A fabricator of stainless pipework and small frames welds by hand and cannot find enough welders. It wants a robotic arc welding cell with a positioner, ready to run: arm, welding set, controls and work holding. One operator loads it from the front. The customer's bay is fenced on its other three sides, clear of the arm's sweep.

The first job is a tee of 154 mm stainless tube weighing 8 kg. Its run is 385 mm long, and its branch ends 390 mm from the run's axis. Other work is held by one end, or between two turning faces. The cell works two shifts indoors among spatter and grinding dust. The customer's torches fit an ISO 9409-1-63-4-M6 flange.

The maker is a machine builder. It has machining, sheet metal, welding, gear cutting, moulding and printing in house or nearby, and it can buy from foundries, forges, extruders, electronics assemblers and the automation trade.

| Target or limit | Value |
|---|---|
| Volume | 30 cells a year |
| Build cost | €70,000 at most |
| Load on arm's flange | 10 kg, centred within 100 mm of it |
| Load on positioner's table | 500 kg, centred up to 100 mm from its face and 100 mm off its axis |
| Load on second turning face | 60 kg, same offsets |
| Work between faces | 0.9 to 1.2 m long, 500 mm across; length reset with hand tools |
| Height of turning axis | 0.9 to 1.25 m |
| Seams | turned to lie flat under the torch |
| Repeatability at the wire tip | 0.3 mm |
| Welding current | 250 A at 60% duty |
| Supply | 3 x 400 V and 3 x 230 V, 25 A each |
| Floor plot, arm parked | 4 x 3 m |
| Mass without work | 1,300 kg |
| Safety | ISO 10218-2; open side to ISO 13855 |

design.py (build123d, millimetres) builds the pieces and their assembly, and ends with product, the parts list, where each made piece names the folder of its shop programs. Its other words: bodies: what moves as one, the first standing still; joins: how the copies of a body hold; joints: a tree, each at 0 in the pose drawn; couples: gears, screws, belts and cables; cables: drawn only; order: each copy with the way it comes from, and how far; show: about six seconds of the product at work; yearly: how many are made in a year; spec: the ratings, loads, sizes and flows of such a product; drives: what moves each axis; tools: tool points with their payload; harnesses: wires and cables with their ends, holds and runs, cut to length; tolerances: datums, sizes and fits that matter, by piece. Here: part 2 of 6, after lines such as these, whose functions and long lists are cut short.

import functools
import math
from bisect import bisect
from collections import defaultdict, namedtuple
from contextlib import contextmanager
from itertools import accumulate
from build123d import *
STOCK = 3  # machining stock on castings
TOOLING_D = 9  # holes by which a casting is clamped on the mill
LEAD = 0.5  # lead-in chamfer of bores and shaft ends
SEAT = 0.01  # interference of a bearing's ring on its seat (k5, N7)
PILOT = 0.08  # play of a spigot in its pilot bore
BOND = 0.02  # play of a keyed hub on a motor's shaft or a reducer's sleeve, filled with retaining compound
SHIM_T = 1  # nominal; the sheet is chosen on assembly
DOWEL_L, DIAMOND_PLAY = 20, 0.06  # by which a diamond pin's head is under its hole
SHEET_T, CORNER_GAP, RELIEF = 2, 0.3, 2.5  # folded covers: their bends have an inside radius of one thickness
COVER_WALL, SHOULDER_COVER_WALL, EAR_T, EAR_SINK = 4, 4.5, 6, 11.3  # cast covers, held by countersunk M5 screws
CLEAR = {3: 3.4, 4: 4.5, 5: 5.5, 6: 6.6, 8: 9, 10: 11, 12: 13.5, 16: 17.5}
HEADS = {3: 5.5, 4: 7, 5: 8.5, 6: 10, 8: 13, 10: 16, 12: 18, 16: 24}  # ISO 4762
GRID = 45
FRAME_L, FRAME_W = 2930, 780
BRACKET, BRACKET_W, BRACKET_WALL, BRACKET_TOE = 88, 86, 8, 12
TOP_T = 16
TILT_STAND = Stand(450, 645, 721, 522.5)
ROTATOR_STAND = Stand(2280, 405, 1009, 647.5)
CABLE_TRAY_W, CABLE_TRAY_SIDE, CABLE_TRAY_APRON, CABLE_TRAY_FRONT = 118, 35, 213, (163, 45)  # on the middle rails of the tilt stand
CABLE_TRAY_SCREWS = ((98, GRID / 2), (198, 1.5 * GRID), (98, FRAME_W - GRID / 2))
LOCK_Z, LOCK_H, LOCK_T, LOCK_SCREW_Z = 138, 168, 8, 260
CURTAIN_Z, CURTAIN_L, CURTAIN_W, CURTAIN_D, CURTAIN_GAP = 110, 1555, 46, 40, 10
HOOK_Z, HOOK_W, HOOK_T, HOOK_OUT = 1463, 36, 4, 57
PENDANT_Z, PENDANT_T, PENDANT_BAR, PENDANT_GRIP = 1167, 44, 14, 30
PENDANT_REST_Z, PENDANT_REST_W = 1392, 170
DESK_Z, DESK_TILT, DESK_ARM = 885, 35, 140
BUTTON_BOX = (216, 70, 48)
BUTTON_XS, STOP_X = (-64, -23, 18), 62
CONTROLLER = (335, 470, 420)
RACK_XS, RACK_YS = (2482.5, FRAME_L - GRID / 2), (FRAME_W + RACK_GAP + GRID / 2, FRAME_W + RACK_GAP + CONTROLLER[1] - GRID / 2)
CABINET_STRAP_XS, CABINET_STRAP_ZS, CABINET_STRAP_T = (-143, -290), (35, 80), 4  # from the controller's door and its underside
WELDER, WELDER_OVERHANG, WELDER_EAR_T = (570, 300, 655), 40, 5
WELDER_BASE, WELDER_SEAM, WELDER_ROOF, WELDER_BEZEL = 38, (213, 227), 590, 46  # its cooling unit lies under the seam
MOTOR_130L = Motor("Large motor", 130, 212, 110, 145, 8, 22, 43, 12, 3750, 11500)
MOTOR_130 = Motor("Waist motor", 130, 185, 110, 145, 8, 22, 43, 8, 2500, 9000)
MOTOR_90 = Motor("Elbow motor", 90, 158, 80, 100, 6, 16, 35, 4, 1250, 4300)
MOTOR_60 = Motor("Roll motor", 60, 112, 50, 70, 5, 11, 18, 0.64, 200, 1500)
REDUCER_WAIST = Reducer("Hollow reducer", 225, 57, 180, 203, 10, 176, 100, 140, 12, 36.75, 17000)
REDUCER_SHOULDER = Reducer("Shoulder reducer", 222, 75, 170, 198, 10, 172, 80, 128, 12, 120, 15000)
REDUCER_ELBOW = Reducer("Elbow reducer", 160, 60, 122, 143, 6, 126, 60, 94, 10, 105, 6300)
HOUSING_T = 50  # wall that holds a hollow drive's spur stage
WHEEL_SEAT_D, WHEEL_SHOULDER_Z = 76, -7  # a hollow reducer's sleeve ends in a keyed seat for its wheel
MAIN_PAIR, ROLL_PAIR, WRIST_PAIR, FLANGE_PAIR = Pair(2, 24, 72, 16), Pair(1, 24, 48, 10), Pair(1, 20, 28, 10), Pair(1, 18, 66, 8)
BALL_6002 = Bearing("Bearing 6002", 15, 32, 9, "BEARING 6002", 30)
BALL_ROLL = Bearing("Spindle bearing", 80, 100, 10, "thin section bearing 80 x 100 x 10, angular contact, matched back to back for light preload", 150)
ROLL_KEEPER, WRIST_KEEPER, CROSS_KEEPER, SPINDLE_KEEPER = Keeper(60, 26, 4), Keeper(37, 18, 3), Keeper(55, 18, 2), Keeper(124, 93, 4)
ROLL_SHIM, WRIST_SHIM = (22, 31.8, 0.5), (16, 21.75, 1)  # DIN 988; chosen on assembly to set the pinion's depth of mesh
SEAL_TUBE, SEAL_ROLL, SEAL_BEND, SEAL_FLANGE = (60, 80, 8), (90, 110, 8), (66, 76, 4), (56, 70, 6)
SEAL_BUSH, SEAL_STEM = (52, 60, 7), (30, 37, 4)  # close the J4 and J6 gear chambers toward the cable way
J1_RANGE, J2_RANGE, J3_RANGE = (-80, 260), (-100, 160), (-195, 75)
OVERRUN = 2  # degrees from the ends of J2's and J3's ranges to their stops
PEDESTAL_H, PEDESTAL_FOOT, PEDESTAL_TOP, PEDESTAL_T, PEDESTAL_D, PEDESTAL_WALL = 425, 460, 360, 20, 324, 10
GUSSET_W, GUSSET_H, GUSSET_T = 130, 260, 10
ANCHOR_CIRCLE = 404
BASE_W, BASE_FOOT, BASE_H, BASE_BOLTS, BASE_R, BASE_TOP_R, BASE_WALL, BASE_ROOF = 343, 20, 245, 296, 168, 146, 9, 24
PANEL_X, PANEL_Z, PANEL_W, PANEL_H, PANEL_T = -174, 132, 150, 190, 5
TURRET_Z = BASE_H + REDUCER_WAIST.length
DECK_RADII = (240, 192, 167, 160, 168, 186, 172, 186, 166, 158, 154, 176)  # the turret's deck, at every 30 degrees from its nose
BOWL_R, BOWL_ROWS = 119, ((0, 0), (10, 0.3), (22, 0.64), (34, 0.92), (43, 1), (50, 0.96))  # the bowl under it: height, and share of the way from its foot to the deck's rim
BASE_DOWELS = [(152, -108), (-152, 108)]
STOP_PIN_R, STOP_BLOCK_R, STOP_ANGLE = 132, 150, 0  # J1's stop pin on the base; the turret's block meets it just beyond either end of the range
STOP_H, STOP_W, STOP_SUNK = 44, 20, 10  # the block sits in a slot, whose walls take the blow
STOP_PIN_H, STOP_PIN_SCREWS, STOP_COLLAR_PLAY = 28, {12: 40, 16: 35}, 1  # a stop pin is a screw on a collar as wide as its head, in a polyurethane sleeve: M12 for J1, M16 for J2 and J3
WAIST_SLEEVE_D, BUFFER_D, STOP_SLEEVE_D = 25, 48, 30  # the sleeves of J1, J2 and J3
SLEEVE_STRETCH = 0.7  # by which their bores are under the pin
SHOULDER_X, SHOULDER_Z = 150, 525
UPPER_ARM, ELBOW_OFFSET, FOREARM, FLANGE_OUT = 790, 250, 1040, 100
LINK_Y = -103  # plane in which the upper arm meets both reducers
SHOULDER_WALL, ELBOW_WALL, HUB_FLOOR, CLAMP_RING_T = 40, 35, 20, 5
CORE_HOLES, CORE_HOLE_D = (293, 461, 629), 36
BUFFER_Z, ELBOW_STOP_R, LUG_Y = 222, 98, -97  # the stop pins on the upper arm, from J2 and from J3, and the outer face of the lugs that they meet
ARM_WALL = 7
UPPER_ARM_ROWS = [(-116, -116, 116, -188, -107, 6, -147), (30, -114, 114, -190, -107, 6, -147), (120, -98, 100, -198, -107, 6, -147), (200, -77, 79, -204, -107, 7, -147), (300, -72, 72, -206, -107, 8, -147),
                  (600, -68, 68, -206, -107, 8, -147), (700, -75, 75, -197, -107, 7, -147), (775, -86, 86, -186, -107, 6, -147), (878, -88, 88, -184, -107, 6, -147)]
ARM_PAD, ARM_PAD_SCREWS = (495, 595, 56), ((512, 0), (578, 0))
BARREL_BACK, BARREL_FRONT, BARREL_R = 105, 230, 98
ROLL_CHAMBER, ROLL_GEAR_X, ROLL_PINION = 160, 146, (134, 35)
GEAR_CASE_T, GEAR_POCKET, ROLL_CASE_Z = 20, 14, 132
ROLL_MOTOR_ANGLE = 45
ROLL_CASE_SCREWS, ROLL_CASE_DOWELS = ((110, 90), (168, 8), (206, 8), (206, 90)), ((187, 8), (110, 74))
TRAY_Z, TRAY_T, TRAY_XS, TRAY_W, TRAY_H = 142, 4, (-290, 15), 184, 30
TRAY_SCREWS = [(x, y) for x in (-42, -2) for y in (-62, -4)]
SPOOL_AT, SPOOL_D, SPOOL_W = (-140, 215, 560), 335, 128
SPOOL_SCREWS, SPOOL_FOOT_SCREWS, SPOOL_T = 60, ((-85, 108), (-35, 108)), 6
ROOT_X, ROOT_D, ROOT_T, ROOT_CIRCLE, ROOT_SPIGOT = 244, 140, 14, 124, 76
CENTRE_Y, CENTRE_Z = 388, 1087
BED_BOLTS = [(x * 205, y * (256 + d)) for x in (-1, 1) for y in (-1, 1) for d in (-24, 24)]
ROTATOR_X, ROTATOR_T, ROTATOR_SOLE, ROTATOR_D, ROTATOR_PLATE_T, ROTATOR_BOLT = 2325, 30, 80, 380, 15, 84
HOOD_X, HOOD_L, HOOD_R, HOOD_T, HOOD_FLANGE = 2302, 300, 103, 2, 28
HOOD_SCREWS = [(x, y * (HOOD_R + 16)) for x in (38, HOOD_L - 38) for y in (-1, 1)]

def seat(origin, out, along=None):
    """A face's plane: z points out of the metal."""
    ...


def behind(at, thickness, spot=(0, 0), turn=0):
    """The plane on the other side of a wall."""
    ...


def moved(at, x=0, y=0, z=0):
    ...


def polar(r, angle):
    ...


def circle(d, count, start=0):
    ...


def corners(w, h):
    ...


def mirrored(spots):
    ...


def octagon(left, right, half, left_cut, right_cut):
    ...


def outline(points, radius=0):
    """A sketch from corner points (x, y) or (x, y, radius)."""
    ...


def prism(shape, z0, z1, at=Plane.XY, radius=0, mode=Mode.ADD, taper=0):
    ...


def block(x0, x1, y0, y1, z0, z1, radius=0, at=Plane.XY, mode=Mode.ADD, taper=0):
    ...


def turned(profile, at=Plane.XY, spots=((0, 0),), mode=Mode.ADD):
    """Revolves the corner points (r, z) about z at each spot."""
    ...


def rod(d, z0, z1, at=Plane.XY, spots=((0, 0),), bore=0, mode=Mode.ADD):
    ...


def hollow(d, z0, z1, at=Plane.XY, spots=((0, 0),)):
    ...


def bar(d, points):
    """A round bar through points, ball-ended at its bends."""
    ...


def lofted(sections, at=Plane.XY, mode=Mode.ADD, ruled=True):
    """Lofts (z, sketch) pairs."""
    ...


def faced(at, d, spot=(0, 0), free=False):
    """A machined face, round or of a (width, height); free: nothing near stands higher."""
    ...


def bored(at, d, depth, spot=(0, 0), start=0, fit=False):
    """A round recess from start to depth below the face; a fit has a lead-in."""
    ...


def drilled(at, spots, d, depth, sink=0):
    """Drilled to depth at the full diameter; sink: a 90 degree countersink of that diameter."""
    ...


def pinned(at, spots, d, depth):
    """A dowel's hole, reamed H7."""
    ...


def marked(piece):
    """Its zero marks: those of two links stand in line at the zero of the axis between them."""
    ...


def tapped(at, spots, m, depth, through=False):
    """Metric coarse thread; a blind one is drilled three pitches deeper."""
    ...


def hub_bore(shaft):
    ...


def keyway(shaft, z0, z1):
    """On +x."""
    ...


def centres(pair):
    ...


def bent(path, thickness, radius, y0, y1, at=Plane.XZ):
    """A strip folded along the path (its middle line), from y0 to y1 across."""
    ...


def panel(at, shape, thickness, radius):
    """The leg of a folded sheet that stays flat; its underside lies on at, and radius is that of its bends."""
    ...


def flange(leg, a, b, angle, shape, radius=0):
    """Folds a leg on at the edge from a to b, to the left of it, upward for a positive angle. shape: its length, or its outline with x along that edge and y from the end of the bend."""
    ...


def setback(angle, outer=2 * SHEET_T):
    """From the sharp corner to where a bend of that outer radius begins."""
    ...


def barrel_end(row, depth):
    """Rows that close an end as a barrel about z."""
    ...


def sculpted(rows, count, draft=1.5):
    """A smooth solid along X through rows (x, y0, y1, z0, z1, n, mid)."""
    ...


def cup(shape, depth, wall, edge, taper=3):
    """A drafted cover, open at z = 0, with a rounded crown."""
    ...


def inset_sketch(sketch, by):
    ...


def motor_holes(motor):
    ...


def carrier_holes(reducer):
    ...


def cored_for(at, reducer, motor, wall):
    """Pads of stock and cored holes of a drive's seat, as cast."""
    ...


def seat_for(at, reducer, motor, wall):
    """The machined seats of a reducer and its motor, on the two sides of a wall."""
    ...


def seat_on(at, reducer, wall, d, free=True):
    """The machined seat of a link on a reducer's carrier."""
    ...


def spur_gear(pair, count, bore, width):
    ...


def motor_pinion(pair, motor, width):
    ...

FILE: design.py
def make_tommy_screw():  # run in by its bar, and tightened to 20 N m with a spanner
    with BuildPart() as screw:
        turned([(0, -20), (4, -20), (4, 0), (6, 0), (6, 22), (0, 22)])
        with BuildSketch():
            RegularPolygon(13 / 2, 6, major_radius=False)
        extrude(amount=10)
        rod(5, -26, 12, seat((0, 0, 16), (0, 1, 0)))
    return screw.part


def leg_centres(stand):
    return corners(stand.length - 2 * GRID, FRAME_W - 2 * GRID)


def top_screws(stand):
    return [(x + u, y + v) for x, y in leg_centres(stand) for u, v in corners(GRID, GRID)]


def stand_top(stand):
    block(-stand.length / 2, stand.length / 2, -FRAME_W / 2, FRAME_W / 2, -TOP_T, 0, radius=6)
    hollow(CLEAR[12], -TOP_T, 0, spots=top_screws(stand))


def make_tilt_stand_top():
    with BuildPart() as plate:
        stand_top(TILT_STAND)
        tapped(Plane.XY, [(x, y + CENTRE_Y - FRAME_W / 2) for x, y in BED_BOLTS], 16, TOP_T, through=True)
    return plate.part


def make_cable_tray():
    """From the left end of the front rail. The cables come in at its rear, and leave beside its front flange."""
    t, bend, rear, (lip, high) = SHEET_T, setback(90), FRAME_W - 2, CABLE_TRAY_FRONT
    right, apron = CABLE_TRAY_W - bend, 2 * GRID - 2
    wall = lambda length, top: [(0, 0), (length, 0), (length, top - bend, 4), (0, top - bend, 4)]
    with BuildPart() as tray:
        floor = panel(Plane.XY, [(bend + 2, t), (CABLE_TRAY_APRON, t, 4), (CABLE_TRAY_APRON, apron, 4), (right - 2, apron, 1), (right - 2, apron + 6, 1), (right, apron + 6), (right, rear), (bend, rear), (bend, t + 2)], t, t)
        flange(floor, (bend, t + 2), (bend, rear), 90, wall(rear - t - 2, CABLE_TRAY_SIDE))
        flange(floor, (right, rear), (right, apron + 6), 90, wall(rear - apron - 6, CABLE_TRAY_SIDE))
        flange(floor, (lip, t), (bend + 2, t), 90, wall(lip - bend - 2, high))
        hollow(CLEAR[8], 0, t, spots=CABLE_TRAY_SCREWS)
    return tray.part


def make_rotator_stand_top():
    x0, y0 = ROTATOR_STAND.x + ROTATOR_STAND.length / 2, FRAME_W / 2 - CENTRE_Y
    with BuildPart() as plate:
        stand_top(ROTATOR_STAND)
        tapped(Plane.XY, [(ROTATOR_X + x - x0, y - y0) for x, y in ROTATOR_BOLTS], 10, TOP_T, through=True)
        tapped(Plane.XY, [(HOOD_X + x - x0, y - y0) for x, y in HOOD_SCREWS], 8, TOP_T, through=True)
        tapped(TIE_SEATS["Rotator stand top"][0], TIE_SCREW, 5, TOP_T, through=True)
    return plate.part


# ---------------------------------------------------------------- light curtain (window toward +x), pendant and button box (faces toward +z)
def make_curtain_bar():
    with BuildPart() as body:
        block(0, CURTAIN_W, -CURTAIN_D / 2, CURTAIN_D / 2, 6, CURTAIN_L - 6, radius=5)
        block(CURTAIN_W - 3, CURTAIN_W, -13, 13, 0, CURTAIN_L, mode=Mode.SUBTRACT)
    return body.part


def make_curtain_window():
    with BuildPart() as window:
        block(CURTAIN_W - 3, CURTAIN_W, -13, 13, 6, CURTAIN_L - 6)
        for z in (0, CURTAIN_L - 6):
            block(0, CURTAIN_W, -CURTAIN_D / 2, CURTAIN_D / 2, z, z + 6, radius=5)
    return window.part


def make_curtain_bracket():
    with BuildPart() as tab:
        rod(CURTAIN_GAP - 1, -38, 38, spots=[(0.5 - CURTAIN_GAP / 2, 0)])  # the bar swivels on it
        block(-CURTAIN_GAP - GRID / 2 - 12, -CURTAIN_GAP + 4, -12, GRID / 2 + 4, -16, 16)
        block(-100, -CURTAIN_GAP, -GRID / 2, GRID / 2, -50, 50, mode=Mode.SUBTRACT)
        hollow(CLEAR[8], -30, 30, Plane.XZ, [(-CURTAIN_GAP - GRID / 2, 0)])
    return tab.part


HOOK_PATH = [(HOOK_T / 2, 36), (HOOK_T / 2, -HOOK_T / 2), (HOOK_OUT + HOOK_T / 2, -HOOK_T / 2), (HOOK_OUT + HOOK_T / 2, 40)]
HOOK_SCREW_Z, HOOK_TIP_R, PENDANT_KNOBS = 22, 17, (69, 301)
REST_T, REST_OUT = 3, PENDANT_GRIP + 1


def make_pendant_hook():
    with BuildPart() as hook:
        bent(HOOK_PATH, HOOK_T, HOOK_T, -HOOK_W / 2, HOOK_W / 2)
        fillet(hook.faces().sort_by(Axis.Z)[-1].edges().filter_by(Axis.X), HOOK_TIP_R)
        for x in (0, HOOK_OUT):  # the key reaches the screw through the tip
            hollow(CLEAR[8], x, x + HOOK_T, Plane.YZ, [(0, HOOK_SCREW_Z)])
    return hook.part


def make_pendant_rest():  # backs the pendant on both sides, so that its stop button can be struck while it hangs
    side = [(30, REST_T / 2), (30, REST_OUT - REST_T / 2), (PENDANT_REST_W / 2, REST_OUT - REST_T / 2)]
    with BuildPart() as rest:
        bent([(-x, z) for x, z in side[::-1]] + side, REST_T, REST_T, -20, 20)
        hollow(CLEAR[8], 0, REST_T)
    return rest.part


def make_pendant_case():
    side = [(62, 0, 12), (68, 124, 20), (97, 148, 14), (93, 326, 23), (46, 326, 21), (40, 292, 6)]
    bar_y = HOOK_Z - PENDANT_Z
    with BuildPart() as case:
        prism(side + [(-p[0], *p[1:]) for p in side[::-1]], 0, PENDANT_T)
        chamfer(case.faces().sort_by(Axis.Z)[-1].edges(), 4)
        block(-40, 40, bar_y - 52, 330, 0, 32, mode=Mode.SUBTRACT)  # room for the hook
        block(-46, 46, bar_y, bar_y + PENDANT_BAR, 6, 22)  # hanging bar
        block(-40, 40, 30, 150, -PENDANT_GRIP, 0, radius=12)  # grip at the back
        block(-65, 65, 172, 270, PENDANT_T - 4, PENDANT_T, mode=Mode.SUBTRACT)
        block(-56, 56, 11, 163, PENDANT_T - 2, PENDANT_T, radius=4, mode=Mode.SUBTRACT)
        prism([(-86, 152), (-96, 152), (-108, 104, 40), (-102, 28, 30), (-62, 4), (-58, 16), (-90, 38, 20), (-95, 102, 30)], 8, 36)  # hand strap
        bar(26, [(-46, 16, 21), (-78, -10, 21), (-86, -22, 21)])  # cable boot
        rod(26, PENDANT_T, PENDANT_T + 6, spots=[(-PENDANT_KNOBS[0], PENDANT_KNOBS[1])])  # enable switch
        block(-72, -66, 291, 311, PENDANT_T, PENDANT_T + 14)
    return case.part


def make_pendant_screen():
    with BuildPart() as screen:
        block(-65, 65, 172, 270, PENDANT_T - 4, PENDANT_T - 3)
    return screen.part


def make_pendant_keypad():
    with BuildPart() as pad:
        block(-56, 56, 11, 163, PENDANT_T - 2, PENDANT_T, radius=4)
        with BuildSketch(Plane.XY.offset(PENDANT_T)):
            with Locations((0, 87)), GridLocations(15.4, 14.8, 7, 10):
                Rectangle(12, 11)
        extrude(amount=1.5)
    return pad.part


def make_stop_button():
    with BuildPart() as button:
        turned([(0, 0), (14, 0), (14, 8), (17, 9), (17, 28, 4), (0, 29)])
    return button.part


def make_push_button():
    with BuildPart() as button:
        turned([(0, 0), (15, 0), (15, 11, 2), (12, 11), (11, 14), (0, 15)])
    return button.part


DESK_SCREWS = corners(150, 36)


def make_button_box():
    w, d, h = BUTTON_BOX
    with BuildPart() as box:
        block(-w / 2, w / 2, -d / 2, d / 2, 0, h, radius=9)
        fillet(box.faces().sort_by(Axis.Z)[-1].edges(), 5)
        block(4 - w / 2, w / 2 - 4, 4 - d / 2, d / 2 - 4, 10, h - 4, radius=5, mode=Mode.SUBTRACT)
        hollow(6, h - 3, h, spots=corners(w - 20, d - 20))
        hollow(5, 0, 8, spots=DESK_SCREWS)
        with BuildSketch(Plane.XY.offset(11)):  # the lid's seam
            RectangleRounded(w + 2, d + 2, 10)
            RectangleRounded(w - 2, d - 2, 8, mode=Mode.SUBTRACT)
        extrude(amount=1, mode=Mode.SUBTRACT)
        with BuildSketch(Plane.XY.offset(h)):  # a groove round the buttons
            SlotOverall(w - 30, d - 14)
            SlotOverall(w - 33, d - 17, mode=Mode.SUBTRACT)
        extrude(amount=-1, mode=Mode.SUBTRACT)
        for x in BUTTON_XS:
            block(x - 14, x + 14, 16, 29, h - 1, h + 2, radius=1)  # label frames
        for side in (-1, 1):
            rod(24, -1, 22, seat((side * w / 2, 0, 24), (side, 0, 0)))  # cable glands
    return box.part


def make_desk_plate():
    with BuildPart() as plate:
        block(-90, 90, -34, 34, 0, LOCK_T + 2, radius=3)
        drilled(Plane.XY.offset(LOCK_T + 2), [(0, 0)], CLEAR[12], LOCK_T + 2, sink=27)
        drilled(Plane.XY.offset(LOCK_T + 2), DESK_SCREWS, CLEAR[5], LOCK_T + 2)
    return plate.part


SWIVEL_FACE = Plane(Pos(30, 0, 0) * Rot(0, DESK_TILT, 0) * Pos(0, 0, 34))


def make_swivel_joint():
    """Its foot lies on x = 0; it is locked at the desk's angle."""
    with BuildPart() as joint:
        block(0, BRACKET_WALL, -GRID / 2, GRID / 2, -52, 22)
        block(0, 30, -GRID / 2, GRID / 2, -20, 20)
        rod(44, -GRID / 2, GRID / 2, Plane.XZ, [(30, 0)])
        block(-GRID / 2, GRID / 2, -GRID / 2, GRID / 2, -30, 0, at=SWIVEL_FACE)
        rod(12, 0, 20, SWIVEL_FACE)
        hollow(CLEAR[8], 0, BRACKET_WALL, Plane.YZ, [(0, -38)])
    return joint.part


# ---------------------------------------------------------------- controller and welder: bought cabinets, their insides left out
CONTROLLER_GLANDS = [(-300 + 44 * (k % 7), 70 + 90 * (k // 7)) for k in range(13)]
CONTROLLER_SIDE = seat((0, -CONTROLLER[1] / 2, 0), (0, -1, 0))
CONTROLLER_NUTS = [(x, z) for x in CABINET_STRAP_XS for z in CABINET_STRAP_ZS]
WELDER_EARS = [(x - RACK_XS[1] - WELDER_OVERHANG + WELDER[0] / 2, WELDER[1] / 2 + 14) for x in RACK_XS]
WELDER_GLANDS = {name: seat((way * WELDER[0] / 2, y, z), (way, 0, 0)) for name, way, y, z in (
    ("hose", -1, -70, 110), ("return", -1, -50, 260), ("rotator return", -1, -100, 330), ("mains", 1, 70, 385), ("gas", 1, 110, 260), ("link", 1, 70, 320))}


def make_controller_cabinet():
    w, d, h = CONTROLLER
    with BuildPart() as cabinet:
        block(-w, 0, -d / 2, d / 2, 0, h, radius=3)
        for k in range(14):
            block(-w - 45, -w, 20 - d / 2, d / 2 - 20, 40 + 24 * k, 46 + 24 * k)  # heat sink
        rod(30, 0, 18, seat((0, d / 2, 0), (0, 1, 0)), [(x, -z) for x, z in CONTROLLER_GLANDS])
        rod(8, 0, 3, CONTROLLER_SIDE, [(-28, z) for z in (30, 140, 260, 380)])
        hollow(8, -10, 0, CONTROLLER_SIDE, CONTROLLER_NUTS)
    return cabinet.part


def make_controller_door():
    w, d, h = CONTROLLER
    with BuildPart() as door:
        block(0, 18, -d / 2, d / 2, 2, h - 2, radius=3)
    return door.part


def make_controller_switch():
    with BuildPart() as switch:
        block(-38, 38, -45, 45, 0, 16, radius=6)
        rod(52, 16, 36)
        block(-9, 9, -50, 30, 36, 56, radius=4)
    return switch.part


def make_welder():
    """Cooling unit and power source, between moulded end bezels."""
    w, d, h = WELDER
    side, inner = d / 2 - 4, w / 2 - WELDER_BEZEL
    with BuildPart() as welder:
        block(-inner, inner, 5 - side, side - 5, *WELDER_SEAM)
        for low, high, top, crown in ((WELDER_BASE, WELDER_SEAM[0], WELDER_SEAM[0] + 4, 8), (WELDER_SEAM[1], WELDER_ROOF, h, 45)):
            prism([(-side, low), (side, low), (side, high, 6), (-side, high, 6)], -inner, inner, Plane.YZ)
            for way in (-1, 1):
                with BuildPart() as bezel:
                    prism([(-d / 2, low - 4 * (low > WELDER_BASE), 8), (d / 2, low - 4 * (low > WELDER_BASE), 8), (d / 2, top, crown), (-d / 2, top, crown)], way * inner, way * w / 2, Plane.YZ)
                    fillet(bezel.faces().sort_by(Axis.X)[-(way > 0)].edges(), 7)
                panel_at = seat((way * w / 2, 0, 0), (way, 0, 0), (0, way, 0))
                for z in range(low + 30, low + 150, 20):
                    block(-110, 20, z, z + 10, -5, 0, at=panel_at, mode=Mode.SUBTRACT)  # louvres
                face = seat((0, way * side, 0), (0, way, 0), (-way, 0, 0))
                rod(9, 0, 3, face, [(x, z) for x in (20 - inner, 0, inner - 20) for z in (low + 16, high - 22)])  # screws of the side panels
        block(-110, 110, 420, 570, -4, 0, 8, front := seat((-w / 2, 0, 0), (-1, 0, 0), (0, -1, 0)), Mode.SUBTRACT)  # control panel
        rod(34, -4, 14, front, [(-55, 470), (55, 470)])
        block(-110, 110, 440, 570, -4, 0, 8, Plane.YZ.offset(w / 2), Mode.SUBTRACT)  # rear panel with the mains switch
        rod(44, -4, 12, Plane.YZ.offset(w / 2), [(-50, 505)])
        for at in WELDER_GLANDS.values():
            rod(30, -1, 18, at)
    return welder.part


def make_welder_base():
    w, d, h = WELDER
    with BuildPart() as plinth:
        block(12 - w / 2, w / 2 - 12, 12 - d / 2, d / 2 - 12, 0, WELDER_BASE, radius=14)
        block(90 - w / 2, w / 2 - 90, -d / 2, d / 2, 0, 14, mode=Mode.SUBTRACT)
        for x, y in WELDER_EARS:
            block(x - 20, x + 20, d / 2 - 20, y + 12, 0, WELDER_EAR_T)
        hollow(CLEAR[8], 0, WELDER_EAR_T, spots=WELDER_EARS)
    return plinth.part


def make_welder_top():
    """A ribbed mat between two handle bars."""
    w, d, h = WELDER
    inner = w / 2 - WELDER_BEZEL
    with BuildPart() as top:
        block(-inner, inner, 10 - d / 2, d / 2 - 10, WELDER_ROOF, WELDER_ROOF + 16)
        for y in range(-80, 81, 40):
            block(20 - inner, inner - 20, y - 6, y + 6, WELDER_ROOF + 13, WELDER_ROOF + 16, mode=Mode.SUBTRACT)
        for y in (32 - d / 2, d / 2 - 32):
            rod(26, -inner, inner, Plane.YZ, [(y, h - 26)])
            for x in (-inner, inner - 14):
                block(x, x + 14, y - 9, y + 9, WELDER_ROOF + 15, h - 26)
    return top.part


# ---------------------------------------------------------------- pedestal: MAG welded
def make_pedestal_foot():
    with BuildPart() as plate:
        block(-PEDESTAL_FOOT / 2, PEDESTAL_FOOT / 2, -PEDESTAL_FOOT / 2, PEDESTAL_FOOT / 2, 0, PEDESTAL_T, radius=10)
        hollow(200, 0, PEDESTAL_T)
        hollow(18, 0, PEDESTAL_T, spots=circle(ANCHOR_CIRCLE, 4))
    return plate.part


def make_pedestal_tube():
    with BuildPart() as tube:
        rod(PEDESTAL_D, 0, PEDESTAL_H - 2 * PEDESTAL_T, bore=PEDESTAL_D - 2 * PEDESTAL_WALL)
    return tube.part


def make_pedestal_top():
    with BuildPart() as plate:
        block(-PEDESTAL_TOP / 2, PEDESTAL_TOP / 2, -PEDESTAL_TOP / 2, PEDESTAL_TOP / 2, -PEDESTAL_T, 0, radius=10)
        hollow(200, -PEDESTAL_T, 0)
        drilled(Plane.XY, corners(BASE_BOLTS, BASE_BOLTS), CLEAR[16], PEDESTAL_T)
        pinned(Plane.XY, [(y, -x) for x, y in BASE_DOWELS], 8, PEDESTAL_T)
    return plate.part


def make_pedestal_gusset():
    with BuildPart() as gusset:
        prism([(10, 0), (GUSSET_W, 0), (GUSSET_W, 12), (12, GUSSET_H), (0, GUSSET_H), (0, 10)], -GUSSET_T / 2, GUSSET_T / 2)
    return gusset.part


def make_floor_anchor(m, length):  # only what stands above the concrete
    with BuildPart() as anchor:
        rod(m, 0, length)
    return anchor.part


# ---------------------------------------------------------------- arm: base and turret
WAIST_SEAT = seat((0, 0, TURRET_Z), (0, 0, -1), (-1, 0, 0))
SHOULDER_SEAT = seat((SHOULDER_X, LINK_Y + REDUCER_SHOULDER.length, SHOULDER_Z), (0, -1, 0), (-1, 0, 0))
SHOULDER_BACK = behind(SHOULDER_SEAT, SHOULDER_WALL)
PANEL = seat((PANEL_X, 0, PANEL_Z), (-1, 0, 0), (0, -1, 0))
PANEL_SCREWS = corners(PANEL_W - 18, PANEL_H - 18)
SHOULDER_COVER, SHOULDER_COVER_XS = [(-163, -40), (-163, 150, 60), (-121, 222), (66, 222), (108, 186), (112, -40)], (-84, 95)  # from the side: up, and out from the wall; its front and rear
SHOULDER_COVER_SCREWS = [(-93, -70), (-93, 54), (104, -70), (104, 54)]
EYE_SEAT = seat((178, SHOULDER_SEAT.origin.Y + SHOULDER_WALL / 2, 648), (0, 0, 1))
TURRET_TOP = seat((0, 0, TURRET_Z + HOUSING_T), (0, 0, 1))
STOP_PIN_SEAT = Plane((*polar(STOP_PIN_R, STOP_ANGLE), BASE_H), x_dir=(*polar(1, STOP_ANGLE), 0), z_dir=(0, 0, 1))
STOP_SEAT = Plane((*polar(STOP_BLOCK_R, STOP_ANGLE + 180), TURRET_Z + STOP_SUNK), x_dir=(*polar(1, STOP_ANGLE + 180), 0), z_dir=(0, 0, -1))  # the floor of the slot
STOP_SCREWS, STOP_SLOT = [(-12, 0), (7, 0)], (-22, 28, STOP_W + 0.2)  # the slot's round end, its open end and its width
RIM_SEATS = [Plane((*polar(r, a), TURRET_Z + z), z_dir=(*polar(1, a), 0)) for r, a, z in ((163, 72, 33), (161, 90, 40), (163, 116, 30))]
HOSE_BRACKET_SEAT, HOSE_BRACKET_SCREWS = seat((-176, 0, TURRET_Z + 32), (-1, 0, 0), (0, 0, 1)), [(0, -10), (0, 10)]
BUFFER_ENDS = [Vector(SHOULDER_X, SHOULDER_Z) + Vector(polar(BUFFER_Z, 90 - a)) for a in (J2_RANGE[0] - OVERRUN, J2_RANGE[1] + OVERRUN)]  # x, z


def base_casting():
    roof = BASE_H - BASE_ROOF
    with BuildPart() as casting:
        block(-BASE_W / 2, BASE_W / 2, -BASE_W / 2, BASE_W / 2, -STOCK, BASE_FOOT, radius=24, taper=1.5)
        turned([(0, 0), (BASE_R + 2, 0), (BASE_TOP_R, BASE_H - 3, 8), (96, BASE_H - 3), (94, BASE_H + STOCK), (0, BASE_H + STOCK)])
        block(-PANEL_W / 2, PANEL_W / 2, -PANEL_H / 2, PANEL_H / 2, -55, 0, 10, PANEL)
        turned([(0, -STOCK), (BASE_R + 2 - BASE_WALL, -STOCK), (BASE_TOP_R + 2 - BASE_WALL, roof, 12), (38, roof), (38, BASE_H + STOCK), (0, BASE_H + STOCK)], mode=Mode.SUBTRACT)
        block(17 - PANEL_W / 2, PANEL_W / 2 - 17, 17 - PANEL_H / 2, PANEL_H / 2 - 17, -70, 0, 8, PANEL, Mode.SUBTRACT)
        turned([(0, -44), (12, -44, 4), (13, STOCK), (0, STOCK)], STOP_PIN_SEAT)  # boss of the stop pin
    return casting.part


def make_base():
    sole = seat((0, 0, 0), (0, 0, -1))
    with BuildPart() as base:
        add(base_casting())
        faced(sole, 470, free=True)
        drilled(sole, corners(BASE_BOLTS, BASE_BOLTS), CLEAR[16], BASE_FOOT)
        seat_on(WAIST_SEAT, REDUCER_WAIST, BASE_ROOF, 196)
        tapped(PANEL, PANEL_SCREWS, 6, 10)
        pinned(sole, mirrored(BASE_DOWELS), 8, BASE_FOOT)
        faced(STOP_PIN_SEAT, 30, free=True)
        tapped(STOP_PIN_SEAT, [(0, 0)], 12, 27)
        marked("Base")
    return base.part


BOARD_SIZE, BOARD_AT, BOARD_HOLES, STANDOFF = (104, 70), (0, 38), (94, 60), 10
CELL_X, CELL_Y, CELL_PINS, CELL_PEGS = -2, -22, 37.8, 16.95  # holder for a cell of size 2/3 A
SOCKET_AT, SOCKET_HOLES, EARTH_AT = (0, -52), (103, 32), (-44, -14)  # heavy-duty housing, size 16 B

def make_connector_panel():
    with BuildPart() as plate:
        block(-PANEL_W / 2, PANEL_W / 2, -PANEL_H / 2, PANEL_H / 2, 0, PANEL_T, radius=10)
        hollow(CLEAR[6], 0, PANEL_T, spots=PANEL_SCREWS)
        block(-41, 41, -18, 18, 0, PANEL_T, 3, moved(Plane.XY, *SOCKET_AT), Mode.SUBTRACT)
        tapped(moved(Plane.XY, *SOCKET_AT, PANEL_T), corners(*SOCKET_HOLES), 4, PANEL_T, through=True)
        tapped(Plane.XY.offset(PANEL_T), [*BASE_BRACKET_SCREWS, EARTH_AT], 4, PANEL_T, through=True)
        tapped(moved(Plane.XY, *BOARD_AT, PANEL_T), corners(*BOARD_HOLES), 3, PANEL_T, through=True)
    return plate.part


def make_panel_socket():
    with BuildPart() as socket:
        block(-56.5, 56.5, -21.5, 21.5, 0, 4, radius=3)
        block(-40, 40, -17, 17, -14, 0, radius=3)
        block(-46.5, 46.5, -21.5, 21.5, 4, 22, radius=3)
        hollow(CLEAR[4], 0, 4, spots=corners(*SOCKET_HOLES))
    return socket.part


def make_encoder_board():
    with BuildPart() as board:
        block(-BOARD_SIZE[0] / 2, BOARD_SIZE[0] / 2, -BOARD_SIZE[1] / 2, BOARD_SIZE[1] / 2, 0, 1.6)
        hollow(3.2, 0, 1.6, spots=corners(*BOARD_HOLES) + [(CELL_X + side * CELL_PEGS / 2, CELL_Y) for side in (-1, 1)])
    return board.part


def make_standoff():
    with BuildPart() as standoff:
        rod(5.5, 0, STANDOFF)
        rod(3, -PANEL_T, 0)
        hollow(3, STANDOFF - 7, STANDOFF)
    return standoff.part


def bowl_section(share):
    step = 360 / len(DECK_RADII)
    with BuildSketch() as sketch:
        with BuildLine():
            Spline(*[polar(BOWL_R + share * (r - BOWL_R), k * step) for k, r in enumerate(DECK_RADII)], periodic=True)
        make_face()
    return sketch.sketch


def turret_casting():
    top, right = TURRET_Z + HOUSING_T, SHOULDER_SEAT.origin.Y
    root = lambda x0, x1, y0, r: outline([(x0, y0), (x1, y0), (x1, right + SHOULDER_WALL - 4), (x0, right + SHOULDER_WALL - 4)], r)
    with BuildPart() as casting:
        lofted([(TURRET_Z + z, bowl_section(share)) for z, share in BOWL_ROWS], ruled=False)
        with BuildPart() as wall:
            prism([(38, top - 14), (222, top - 14), (268, 420, 110), (268, 648, 80), (36, 648, 50), (36, 420)], -right - SHOULDER_WALL, -right, Plane.XZ)
            fillet([edge for face in wall.faces().filter_by(Plane.XZ) for edge in face.edges() if edge.center().Z > top - 10], 5)
        lofted([(top - 2, root(10, 192, -78, 36)), (top + 10, root(22, 206, -56, 26)), (top + 30, root(32, 220, -38, 18)), (top + 56, root(44, 232, right + 2, 12))], ruled=False)  # the wall flares into the deck
        block(HOSE_BRACKET_SEAT.origin.X, -100, -24, 24, TURRET_Z, top - 4, radius=6)  # holds the stop block
        for at in RIM_SEATS:
            rod(16, -34, 0, at)
        rear, front = BUFFER_ENDS  # the lugs that end J2's travel
        block(rear.X - 22, rear.X + 22, LUG_Y, LUG_Y + 20, top - 1, rear.Y - BUFFER_D / 2, radius=4)
        block(110, front.X - BUFFER_D / 2, LUG_Y, -50, TURRET_Z + 2, top + 1, radius=6)
        cored_for(WAIST_SEAT, REDUCER_WAIST, MOTOR_130, HOUSING_T)
        cored_for(SHOULDER_SEAT, REDUCER_SHOULDER, MOTOR_130L, SHOULDER_WALL)
    return casting.part


def make_turret():
    with BuildPart() as turret:
        add(turret_casting())
        seat_for(WAIST_SEAT, REDUCER_WAIST, MOTOR_130, HOUSING_T)
        seat_for(SHOULDER_SEAT, REDUCER_SHOULDER, MOTOR_130L, SHOULDER_WALL)
        tapped(SHOULDER_BACK, SHOULDER_COVER_SCREWS, 5, 12)
        tapped(TURRET_TOP, SPOOL_FOOT_SCREWS, 8, 14)
        tapped(TURRET_TOP, SHOULDER_BRACKET_SCREWS, 5, 10.5)
        tapped(EYE_SEAT, [(0, 0)], 10, 19)
        drilled(TURRET_TOP, [polar(104, a) for a in (90, -90, 45)], TOOLING_D, HOUSING_T)
        x0, x1, width = STOP_SLOT
        block(x0, x1, -width / 2, width / 2, 0, STOP_SUNK, at=STOP_SEAT, mode=Mode.SUBTRACT)
        hollow(width, 0, STOP_SUNK, STOP_SEAT, [(x0, 0)])
        tapped(STOP_SEAT, STOP_SCREWS, 10, 19)
        for at in RIM_SEATS:
            tapped(at, [(0, 0)], 6, 12)
        marked("Turret")
        tapped(HOSE_BRACKET_SEAT, HOSE_BRACKET_SCREWS, 5, 10.5)
        for at in TIE_SEATS["Turret"]:
            tapped(at, TIE_SCREW, 5, 10.5)
    return turret.part


def make_stop_block():
    """Its back lies on y = 0."""
    high = STOP_SUNK + STOP_H
    with BuildPart() as stop:
        prism([(-22, 0), (22, 0), (16, high), (-32, high), (-32, STOP_SUNK + 12), (-22, STOP_SUNK + 2)], -STOP_W / 2, STOP_W / 2)
        drilled(seat((0, high, 0), (0, 1, 0)), STOP_SCREWS, CLEAR[10], high)
    return stop.part


def pin_collar(m):
    with BuildPart() as collar:
        rod(HEADS[m], 0, STOP_PIN_H - m, bore=m + STOP_COLLAR_PLAY)
    return collar.part


def make_waist_collar():
    return pin_collar(12)


def make_stop_collar():
    return pin_collar(16)


def make_stop_sleeve(d, m):
    with BuildPart() as sleeve:
        rod(d, 0, STOP_PIN_H, bore=HEADS[m] - SLEEVE_STRETCH)
    return sleeve.part


def ears(spots, reach=20):
    """Screw lugs at the rim of a cast cover, each joined to the nearest wall."""
    for x, y in spots:
        block(*sorted((x + math.copysign(8, x), x - math.copysign(reach - 9, x))), y - 9, y + 9, 0, EAR_T, radius=3)


def drilled_cover(casting, spots, at=Plane.XY.offset(EAR_T), depth=EAR_T):
    with BuildPart() as cover:
        add(casting)
        drilled(at, spots, CLEAR[5], depth, sink=EAR_SINK)
    return cover.part


def shoulder_cover_casting():
    with BuildPart() as casting:
        for inset, mode in ((0, Mode.ADD), (SHOULDER_COVER_WALL, Mode.SUBTRACT)):
            with BuildPart(mode=mode) as skin:
                prism(inset_sketch(outline(SHOULDER_COVER, 34), inset), SHOULDER_COVER_XS[0] + inset, SHOULDER_COVER_XS[1] - inset, Plane.YZ)
                fillet([edge for face in skin.faces().filter_by(Plane.YZ) for edge in face.edges()], 26 - inset)
        split(bisect_by=Plane.XY)
        ears(SHOULDER_COVER_SCREWS)
        block(70, 110, -42, 42, 0, 204, mode=Mode.SUBTRACT)  # way for the plugs
    return casting.part


def make_shoulder_cover():
    return drilled_cover(shoulder_cover_casting(), SHOULDER_COVER_SCREWS)


def make_main_pinion():
    return motor_pinion(MAIN_PAIR, MOTOR_130, MAIN_PAIR.width + 2)


def make_main_wheel():
    bore, width = WHEEL_SEAT_D + BOND, MAIN_PAIR.width
    with BuildPart() as wheel:
        add(spur_gear(MAIN_PAIR, MAIN_PAIR.wheel, bore, width))
        bored(Plane.XY.offset(width), bore, width / 2, fit=True)  # a lead-in at this end too
        keyway(WHEEL_SEAT_D, 0, width)
    return wheel.part


SPOOL_FOOT, SPOOL_BEND_R, SPOOL_LEAN = (-104, -16, 92, 138), 8, 34  # its slanted leg also leans this far to the rear
SPOOL_SEAT = seat(SPOOL_AT, (0, 1, 0))
SPOOL_HOLES = [(-SPOOL_SCREWS / 2, 0), (SPOOL_SCREWS / 2, 0)]
SPOOL_OUTLET = Plane((-102, -216, 62), z_dir=(-0.7, -0.7, 0))


def make_spool_bracket():
    x0, x1, y0, y1 = SPOOL_FOOT
    width, outer = x1 - x0, SPOOL_BEND_R + SPOOL_T
    rise = SPOOL_AT[1] - y1 - setback(45, outer)
    slant, up = rise * math.sqrt(2) - 2 * setback(45, outer), SPOOL_AT[2] - TURRET_TOP.origin.Z - rise - setback(45, outer)
    head = SPOOL_AT[0] - x0 + SPOOL_LEAN - width / 2
    with BuildPart() as piece:
        foot = panel(TURRET_TOP, [(x0, y0, 6), (x1, y0, 6), (x1, y1), (x0, y1)], SPOOL_T, SPOOL_BEND_R)
        leg = flange(foot, (x0, y1), (x1, y1), 45, [(0, 0), (width, 0), (width - SPOOL_LEAN, slant), (-SPOOL_LEAN, slant)])
        flange(leg, (-SPOOL_LEAN, slant), (width - SPOOL_LEAN, slant), 45, [(0, 0), (width, 0), (width, 30), (head + width, up + 24, 10), (head, up + 24, 10), (head, up - 30, 20)])
        hollow(CLEAR[8], 0, SPOOL_T, TURRET_TOP, SPOOL_FOOT_SCREWS)
        hollow(CLEAR[8], -SPOOL_T, 0, SPOOL_SEAT, SPOOL_HOLES)
    return piece.part


def make_spool_enclosure():
    r = SPOOL_D / 2
    with BuildPart() as case:
        turned([(0, 0), (r - 4, 0, 8), (r - 2, 58), (r + 1, 58), (r + 1, 70), (r - 2, 70), (r - 5, SPOOL_W - 4, 12), (r - 45, SPOOL_W - 4), (r - 52, SPOOL_W), (0, SPOOL_W)])
        prism([(-52, -140), (-40, -205, 6), (-60, -222, 6), (-112, -226, 8), (-108, -110)], 36, 88)  # outlet
        rod(18, -5, 14, SPOOL_OUTLET)
        turned([(45, 4), (r - 9, 4), (r - 9, SPOOL_W - 9), (0, SPOOL_W - 9), (0, 112), (26, 112), (26, 14), (45, 14)], mode=Mode.SUBTRACT)
        hollow(4, -130, 14, SPOOL_OUTLET)
        hollow(8, 0, 13, spots=SPOOL_HOLES)
    return case.part


def make_spool_union():
    with BuildPart() as union:
        turned([(2, 14), (8, 14), (8, 22), (6, 22), (6, 38), (7, 38), (7, 48), (2, 48)], SPOOL_OUTLET)
    return union.part


def make_wire_spool():
    with BuildPart() as spool:
        turned([(26, 14), (150, 14), (150, 18), (140, 18), (140, 110), (150, 110), (150, 114), (26, 114)])
    return spool.part


# ---------------------------------------------------------------- arm: upper arm, along x from the shoulder, z toward the turret
UPPER_FRAME = Plane((SHOULDER_X, 0, SHOULDER_Z), x_dir=(0, 0, 1), z_dir=(0, 1, 0))
UPPER_SEATS = [(seat((x, 0, LINK_Y + reducer.length), (0, 0, -1), along), reducer) for x, along, reducer in ((0, (0, -1, 0), REDUCER_SHOULDER), (UPPER_ARM, (1, 0, 0), REDUCER_ELBOW))]
BUFFER_SEAT, ELBOW_STOP_SEAT = (seat((x, 0, LINK_Y), (0, 0, 1)) for x in (BUFFER_Z, UPPER_ARM - ELBOW_STOP_R))
HOSE_SEATS = [seat((x, -80, -147), (0, -1, 0), (0, 0, -1)) for x in (330, 610)]  # bosses for the clips of the hose package
SPARE_SEAT = seat((BUFFER_Z, 38, LINK_Y - 3), (0, 0, 1))  # a screw closes this tapped hole
CLAMP_RING_W = 26


def upper_arm_casting():
    rows = UPPER_ARM_ROWS
    hubs = rows[0][2], rows[-1][2]
    skin = barrel_end(rows[0], hubs[0]) + rows[1:-1] + barrel_end(rows[-1], -hubs[1])[::-1]
    room = [(x, y0 + ARM_WALL, y1 - ARM_WALL, z0 + ARM_WALL, z1 - ARM_WALL, n, mid) for x, y0, y1, z0, z1, n, mid in [rows[2], *rows[3:-2]]]
    with BuildPart() as casting:
        add(sculpted(skin, 40))
        add(sculpted(room, 16), mode=Mode.SUBTRACT)
        for (at, reducer), r in zip(UPPER_SEATS, hubs):
            spot = [(at.origin.X, 0)]
            rod(reducer.carrier + 4, LINK_Y - 16, LINK_Y + STOCK, spots=spot)
            turned([(0, floor := LINK_Y - HUB_FLOOR - STOCK), (r - 20, floor, 4), (r - 19, LINK_Y - 110), (0, LINK_Y - 110)], spots=spot, mode=Mode.SUBTRACT)
        for at in (BUFFER_SEAT, ELBOW_STOP_SEAT):
            rod(44, -26, 0, at)
        rod(16, -16, 0, SPARE_SEAT)
        block(*ARM_PAD[:2], -ARM_PAD[2] / 2, ARM_PAD[2] / 2, LINK_Y - 18, LINK_Y, radius=6)
        hollow(CORE_HOLE_D, LINK_Y - 30, LINK_Y, spots=[(x, 0) for x in CORE_HOLES])
        for at in TIE_SEATS["Upper arm"]:
            block(-18, 18, -12, 12, -20, 0, 6, at)
        for at in HOSE_SEATS:
            rod(20, -21, 0, at)
    return casting.part


def make_upper_arm():
    with BuildPart() as arm:
        add(upper_arm_casting())
        for at, reducer in UPPER_SEATS:
            seat_on(at, reducer, HUB_FLOOR, reducer.carrier + 8)
            faced(seat((at.origin.X, 0, LINK_Y - HUB_FLOOR), (0, 0, -1)), reducer.out_circle + CLAMP_RING_W + 4)
        for at in (BUFFER_SEAT, ELBOW_STOP_SEAT):
            tapped(at, [(0, 0)], 16, 26, through=True)
        tapped(SPARE_SEAT, [(0, 0)], 6, 11.5)
        for at in HOSE_SEATS:
            tapped(at, [(0, 0)], 8, 12)
        marked("Upper arm")
        drilled(seat((0, 0, -207), (0, 0, -1)), [(x, y) for x in CORE_HOLES[::2] for y in (-10, 10)], TOOLING_D, 12)
        tapped(Plane.XY.offset(LINK_Y), ARM_PAD_SCREWS, 6, 11)  # for the user's equipment
        for at in TIE_SEATS["Upper arm"]:
            tapped(at, TIE_SCREW, 5, 10.5)
    return arm.part


def make_core_plug():
    r = CORE_HOLE_D / 2 + 0.4
    with BuildPart() as plug:
        turned([(0, 1.5), (r + 2, 1.5), (r + 2, 0), (r, 0), (r, -7), (r - 1.5, -7), (r - 1.5, 0), (0, 0)])
    return plug.part


def make_eye_bolt():  # DIN 580
    with BuildPart() as bolt:
        turned([(0, -17), (5, -17), (5, 0), (12.5, 0), (10, 8), (0, 8)])
        with Locations((0, 0, 22)):
            Torus(17.5, 5, rotation=(90, 0, 0))
    return bolt.part


def clamp_ring(reducer):  # spreads the screws' load over the aluminium
    with BuildPart() as ring:
        rod(reducer.out_circle + CLAMP_RING_W, 0, CLAMP_RING_T, bore=reducer.out_circle - CLAMP_RING_W)
        hollow(CLEAR[reducer.out_screw], 0, CLAMP_RING_T, spots=carrier_holes(reducer))
    return ring.part


def make_shoulder_clamp_ring():
    return clamp_ring(REDUCER_SHOULDER)


def make_elbow_clamp_ring():
    return clamp_ring(REDUCER_ELBOW)


# ---------------------------------------------------------------- arm: elbow, from the J3 axis
ELBOW_SEAT = seat((0, LINK_Y + REDUCER_ELBOW.length, 0), (0, -1, 0), (0, 0, 1))
ELBOW_FACE = seat((0, ELBOW_SEAT.origin.Y + ELBOW_WALL, 0), (0, 1, 0), (-1, 0, 0))  # local x to the rear, y up
ELBOW_COVER = [(-84, -118, 30), (-84, 42, 24), (-14, 110, 24), (72, 110, 26), (92, -118, 24)]
ELBOW_WAY = (-6, 38, 82, 110)  # passes the J3 motor's plugs
ELBOW_COVER_SCREWS = [(-91, -60), (-91, 10), (97, -80), (86, 50)]
ROLL_AXIS = Plane((0, 0, ELBOW_OFFSET), x_dir=(0, 1, 0), z_dir=(1, 0, 0))
BARREL_NOSE, BARREL_TAIL = moved(ROLL_AXIS, z=BARREL_FRONT), behind(ROLL_AXIS, -BARREL_BACK)
TAIL_LAND, TAIL_SCREWS, TAIL_DOWELS = 188, circle(175, 8, 22.5), circle(175, 2)
BARREL_PORTS = [seat((148, side * BARREL_R, ELBOW_OFFSET + side * 28), (0, side, 0)) for side in (1, -1)]  # fill and drain
ROLL_PAD = seat((0, 0, ROLL_CASE_Z), (0, 0, -1))
ROLL_MOTOR_AT = tuple(a + b for a, b in zip(ROLL_PINION, polar(centres(ROLL_PAIR), ROLL_MOTOR_ANGLE)))
ROLL_CASE = (100, 216, -2, BARREL_R)
ROLL_COVER_SEAT = seat((0, ROLL_CASE[3], 0), (0, 1, 0), (-1, 0, 0))
ROLL_COVER_SCREWS, ROLL_COVER_EAR = [(-128, 143), (-190, 143)], 5
ROLL_BEARINGS = (160, 208)
SPINDLE_KEEPER_SCREWS = circle(112, 6)
TRAY_SEAT, TRAY_SIDE = seat((0, 0, TRAY_Z), (0, 0, 1)), seat((0, TRAY_W / 2, 0), (0, 1, 0))


def elbow_casting():
    right, cut = ELBOW_SEAT.origin.Y, BARREL_R * 0.56
    with BuildPart() as casting:
        prism([(-106, -126, 34), (102, -126, 40), (102, 80, 50), (186, 166), (108, 200), (108, 146), (70, 130, 40), (-90, 130, 30)], -right - ELBOW_WALL, -right, Plane.XZ)
        prism([(52, 90, 6), (104, 70, 10), (196, 180), (108, 200), (108, 148), (52, 128, 6)], -right - 1, 72, Plane.XZ)  # neck
        clear = OVERRUN + math.degrees(math.asin(STOP_SLEEVE_D / 2 / ELBOW_STOP_R))
        first, last = J3_RANGE[1] - 90 + clear, J3_RANGE[0] + 270 - clear
        fan = [first + (last - first) * k / 4 for k in range(5)]
        prism([*(polar(ELBOW_STOP_R - 10, a) for a in fan), *(polar(ELBOW_STOP_R + 10, a) for a in fan[::-1])], -right - 12, -LUG_Y, Plane.XZ)  # the lug that ends J3's travel both ways
        block(-60, 15, -80, 12, TRAY_Z - 22, TRAY_Z, radius=8)
        prism(octagon(BARREL_R, BARREL_R, BARREL_R, cut, cut), BARREL_BACK, 204, ROLL_AXIS, radius=6)
        turned([(0, 203), (88, 203), (74, BARREL_FRONT - 15), (73, BARREL_FRONT + STOCK), (0, BARREL_FRONT + STOCK)], ROLL_AXIS)  # the mill's jaws grip its last 15 mm
        rod(TAIL_LAND, -1, STOCK, BARREL_TAIL)
        block(*ROLL_CASE, ROLL_CASE_Z - STOCK, ELBOW_OFFSET - BARREL_R + 0.5, radius=8)
        block(112, 160, 10, 60, 150, 200)
        turned([(0, BARREL_BACK - 6), (ROLL_CHAMBER / 2, BARREL_BACK - 6), (ROLL_CHAMBER / 2, BARREL_BACK), (ROLL_CHAMBER / 2 - 1, ROLL_BEARINGS[0] - STOCK, 4), (44, ROLL_BEARINGS[0] - STOCK), (44, BARREL_FRONT + STOCK), (0, BARREL_FRONT + STOCK)], ROLL_AXIS, mode=Mode.SUBTRACT)
        cored_for(ELBOW_SEAT, REDUCER_ELBOW, MOTOR_90, ELBOW_WALL)
        block(*ELBOW_WAY, -ELBOW_WALL, 0, 6, ELBOW_FACE, Mode.SUBTRACT)
    return casting.part


def make_elbow():
    with BuildPart() as elbow:
        add(elbow_casting())
        seat_for(ELBOW_SEAT, REDUCER_ELBOW, MOTOR_90, ELBOW_WALL)
        faced(BARREL_NOSE, 154, free=True)
        bored(BARREL_NOSE, SEAL_ROLL[1], SEAL_ROLL[2], fit=True)
        floor, shoulder = behind(ROLL_AXIS, -ROLL_BEARINGS[0]), ROLL_BEARINGS[1] + BALL_ROLL.width
        bored(BARREL_NOSE, SPINDLE_KEEPER.bore, BARREL_FRONT - shoulder, start=SEAL_ROLL[2])
        faced(BARREL_TAIL, TAIL_LAND + 2)
        faced(floor, SPINDLE_KEEPER.d + 4)
        bored(floor, BALL_ROLL.d - SEAT, shoulder - ROLL_BEARINGS[0], fit=True)  # one bore for both bearings
        tapped(floor, SPINDLE_KEEPER_SCREWS, 4, 7.5)
        tapped(BARREL_TAIL, TAIL_SCREWS, 5, 10)
        pinned(BARREL_TAIL, TAIL_DOWELS, 5, 8)
        for at in BARREL_PORTS:
            tapped(at, [(0, 0)], 8, 27, through=True)
        faced(ROLL_PAD, (118, 102), (158, -48))
        spot, depth = mirrored([ROLL_PINION])[0], ROLL_KEEPER.t + 35 + ROLL_SHIM[2]
        bored(ROLL_PAD, ROLL_KEEPER.d, ROLL_KEEPER.t, spot)
        bored(ROLL_PAD, BALL_6002.d - SEAT, depth, spot, ROLL_KEEPER.t, fit=True)
        drilled(moved(ROLL_PAD, z=-depth), [spot], 24.5, 57 - depth)
        tapped(ROLL_PAD, mirrored(ROLL_CASE_SCREWS), 5, 11.5)
        pinned(ROLL_PAD, mirrored(ROLL_CASE_DOWELS), 5, DOWEL_L / 2)
        tapped(ELBOW_FACE, ELBOW_COVER_SCREWS, 5, 12)
        tapped(ROLL_COVER_SEAT, ROLL_COVER_SCREWS, 5, 12.5)
        tapped(TRAY_SEAT, TRAY_SCREWS, 8, 14.5)
        tapped(ELBOW_BRACKET_SEAT, STRIP_SCREWS, 5, 9)
        drilled(ELBOW_FACE, [(62, -96), (-62, -96), (66, 84)], TOOLING_D, ELBOW_WALL)
        marked("Elbow")
    return elbow.part


def elbow_cover_casting():
    with BuildPart() as casting:
        add(cup(ELBOW_COVER, 182, COVER_WALL, 16))
        ears(ELBOW_COVER_SCREWS, 19)
    return casting.part


def make_elbow_cover():
    return drilled_cover(elbow_cover_casting(), ELBOW_COVER_SCREWS)


def roll_cover_casting():
    """Comes up from below, round the J4 motor and to just under its gear case."""
    x0, x1, y0, y1 = ROLL_CASE[0], ROLL_CASE[1] + 24, ROLL_CASE[2] - 2, ROLL_CASE[3] + ROLL_COVER_EAR
    top, w = ROLL_CASE_Z - GEAR_CASE_T - 1, COVER_WALL
    with BuildPart() as casting:
        with BuildPart() as skin:
            block(x0, x1, y0, y1, -43, top, radius=7)
            fillet(skin.faces().sort_by(Axis.Z)[0].edges(), 5)
        with BuildPart(mode=Mode.SUBTRACT) as room:
            block(x0 + w, x1 - w, y0 + w, y1 - w, w - 43, top + 5, radius=3.5)
            fillet(room.faces().sort_by(Axis.Z)[0].edges(), 3)
        prism([(-x0 - 14, top - 2), (-x0 - 14, 154, 4), (-222, 154, 4), (-222, top - 2)], ROLL_COVER_EAR - w, ROLL_COVER_EAR, ROLL_COVER_SEAT)
        rod(14, 0, ROLL_COVER_EAR - w, ROLL_COVER_SEAT, ROLL_COVER_SCREWS)
        rod(30, ROLL_COVER_EAR, 8, ROLL_COVER_SEAT, [(-138, 66)])  # round bosses
        rod(16, ROLL_COVER_EAR, 9, ROLL_COVER_SEAT, [(-138, 14)])
        hollow(22, -w, 8 - w, moved(ROLL_COVER_SEAT, -138, 66))
        block(144, 176, y0, y0 + w, -32, top, mode=Mode.SUBTRACT)  # way for the cables
    return casting.part


def make_roll_cover():
    return drilled_cover(roll_cover_casting(), ROLL_COVER_SCREWS, moved(ROLL_COVER_SEAT, z=ROLL_COVER_EAR), ROLL_COVER_EAR)


def make_roll_gear_case():
    top, bottom = Plane.XY.offset(GEAR_CASE_T), seat((0, 0, 0), (0, 0, -1))
    motor = mirrored([ROLL_MOTOR_AT])[0]
    with BuildPart() as case:
        block(*ROLL_CASE, 0, GEAR_CASE_T, radius=8)
        drilled(top, ROLL_CASE_SCREWS, CLEAR[5], GEAR_CASE_T)
        bored(top, 54, GEAR_POCKET, ROLL_PINION)
        bored(top, 30, GEAR_CASE_T, ROLL_MOTOR_AT)
        bored(bottom, MOTOR_60.pilot, 3, motor, fit=True)
        pinned(bottom, mirrored(ROLL_CASE_DOWELS), 5, GEAR_CASE_T)
        tapped(top, [(ROLL_MOTOR_AT[0] + y, ROLL_MOTOR_AT[1] - x) for x, y in motor_holes(MOTOR_60)], 5, GEAR_CASE_T, through=True)
    return case.part


def make_roll_pinion():
    return motor_pinion(ROLL_PAIR, MOTOR_60, ROLL_PAIR.width)


def make_roll_wheel():
    return spur_gear(ROLL_PAIR, ROLL_PAIR.wheel, hub_bore(BALL_6002.bore + SEAT), ROLL_PAIR.width)


def make_roll_hypoid_pinion():
    with BuildPart() as pinion:
        turned([(0, 0), (7.5 + SEAT / 2, 0), (7.5 + SEAT / 2, 47 + ROLL_KEEPER.t), (9.5, 47 + ROLL_KEEPER.t), (9.5, 68), (11.7, 68), (11.7, 88), (9.5, 92), (0, 92)])
    return pinion.part


def make_spacer(bearing, length):
    with BuildPart() as spacer:
        rod(bearing.bore + 3, 0, length, bore=bearing.bore + 0.2)
    return spacer.part


def make_roll_spacer():
    return make_spacer(BALL_6002, 17)


def make_roll_collar():
    return make_spacer(BALL_6002, 2 + ROLL_KEEPER.t)


def make_roll_keeper():
    with BuildPart() as keeper:
        rod(ROLL_KEEPER.d - 0.8, 0, ROLL_KEEPER.t, bore=ROLL_KEEPER.bore)
    return keeper.part


def make_shim(size):
    bore, d, thickness = size
    with BuildPart() as shim:
        rod(d, 0, thickness, bore=bore)
    return shim.part


SPINDLE_SCREWS, ROOT_SCREWS, ROOT_DOWEL = circle(70, 8), circle(ROOT_CIRCLE, 8, 22.5), circle(ROOT_CIRCLE, 1, 180)
RING_HUB_X, BUSH_SEAL_X = ROLL_BEARINGS[0] - SHIM_T, ROLL_BEARINGS[0] + 8


def make_roll_ring_gear():
    """Along the roll axis; its teeth, which face the rear, are not drawn. Its spigot centres it in the spindle."""
    bore, spigot = SEAL_BUSH[0] / 2 + 1, (SEAL_BUSH[1] - SEAT) / 2
    with BuildPart() as gear:
        turned([(bore, ROLL_GEAR_X + 4), (50, ROLL_GEAR_X + 4), (52, ROLL_GEAR_X), (70, ROLL_GEAR_X), (70, ROLL_GEAR_X + 9), (43, ROLL_GEAR_X + 9), (43, RING_HUB_X),
                (spigot, RING_HUB_X), (spigot, RING_HUB_X + 6.5), (spigot - LEAD, RING_HUB_X + 7), (bore, RING_HUB_X + 7)])
        hollow(CLEAR[5], ROLL_GEAR_X, RING_HUB_X, spots=SPINDLE_SCREWS)
    return gear.part


def make_roll_ring_shim():  # sets the backlash
    return make_shim((BALL_ROLL.bore + 0.2, 86, SHIM_T))


def spindle_spacer(d, bore):
    """The two are ground to one length, so that clamping them gives the bearings their preload."""
    return make_shim((bore, d, ROLL_BEARINGS[1] - ROLL_BEARINGS[0] - BALL_ROLL.width))


def make_inner_spindle_spacer():
    return spindle_spacer(86, BALL_ROLL.bore + 0.2)


def make_outer_spindle_spacer():
    return spindle_spacer(BALL_ROLL.d - 0.2, SPINDLE_KEEPER.bore)


def make_spindle_keeper():
    with BuildPart() as keeper:
        rod(SPINDLE_KEEPER.d, 0, SPINDLE_KEEPER.t, bore=SPINDLE_KEEPER.bore)
        drilled(Plane.XY.offset(SPINDLE_KEEPER.t), SPINDLE_KEEPER_SCREWS, CLEAR[4], SPINDLE_KEEPER.t, sink=9)
    return keeper.part


def make_roll_spindle():
    back, shoulder, r = RING_HUB_X + 0.5, ROLL_BEARINGS[1] + BALL_ROLL.width, (BALL_ROLL.bore + SEAT) / 2  # it ends short of the ring gear, which so clamps the bearings
    bore, seal_stop, collar = SEAL_BUSH[1] / 2, BUSH_SEAL_X + SEAL_BUSH[2], BARREL_FRONT + 2
    with BuildPart() as spindle:
        turned([(bore + LEAD, back), (r - LEAD, back), (r, back + LEAD), (r, shoulder), (43, shoulder), (43, shoulder + 1), (45, shoulder + 3), (45, collar), (ROOT_D / 2 - LEAD, collar), (ROOT_D / 2, collar + LEAD),
                (ROOT_D / 2, ROOT_X), (spigot := (ROOT_SPIGOT - PILOT / 2) / 2, ROOT_X), (spigot, ROOT_X + 3.5), (spigot - LEAD, ROOT_X + 4), (bore - 2, ROOT_X + 4), (bore - 2, seal_stop), (bore, seal_stop), (bore, back + LEAD)])
        tapped(seat((0, 0, back), (0, 0, -1)), SPINDLE_SCREWS, 5, 12)
        drilled(seat((0, 0, collar), (0, 0, -1)), ROOT_SCREWS, CLEAR[6], ROOT_X - collar, sink=13.5)
        pinned(Plane.XY.offset(ROOT_X), ROOT_DOWEL, 5, ROOT_X - collar)
        marked("Roll spindle")
    return spindle.part


def make_tail_plate():
    r = BARREL_R - 1
    with BuildPart() as plate:
        prism(octagon(r, r, r, r * 0.56, r * 0.56), 0, 4, radius=6)
        bored(Plane.XY.offset(4), SEAL_BUSH[0], 4 + LEAD, fit=True)
        drilled(Plane.XY.offset(4), TAIL_SCREWS, CLEAR[5], 4)
        pinned(Plane.XY.offset(4), TAIL_DOWELS, 5, 4)
        tapped(Plane.XY.offset(4), circle(72, 2, 90), 4, 4, through=True)
        tapped(Plane.XY.offset(4), [(TAIL_BRACKET_Y, -8), (TAIL_BRACKET_Y, 8)], 4, 4, through=True)
    return plate.part


def make_cable_bush():  # walls the cable way off from the gear chamber; the spindle's inner seal runs on it
    r, tip = (SEAL_BUSH[0] - PILOT / 2) / 2, BARREL_BACK - BUSH_SEAL_X - SEAL_BUSH[2] - 4
    with BuildPart() as bush:
        turned([(r - 2.5, tip), (r - 1, tip), (r, tip + 3), (r, 4), (41, 4), (41, 8), (r + 0.5, 8), (r - 2.5, 5)])
        drilled(Plane.XY.offset(8), circle(72, 2, 90), CLEAR[4], 4)
    return bush.part


TRAY_PATH = [(y * (TRAY_W - TRAY_T) / 2, z) for y, z in ((-1, TRAY_Z + TRAY_T - TRAY_H), (-1, TRAY_Z + TRAY_T / 2), (1, TRAY_Z + TRAY_T / 2), (1, TRAY_Z + TRAY_T - TRAY_H))]
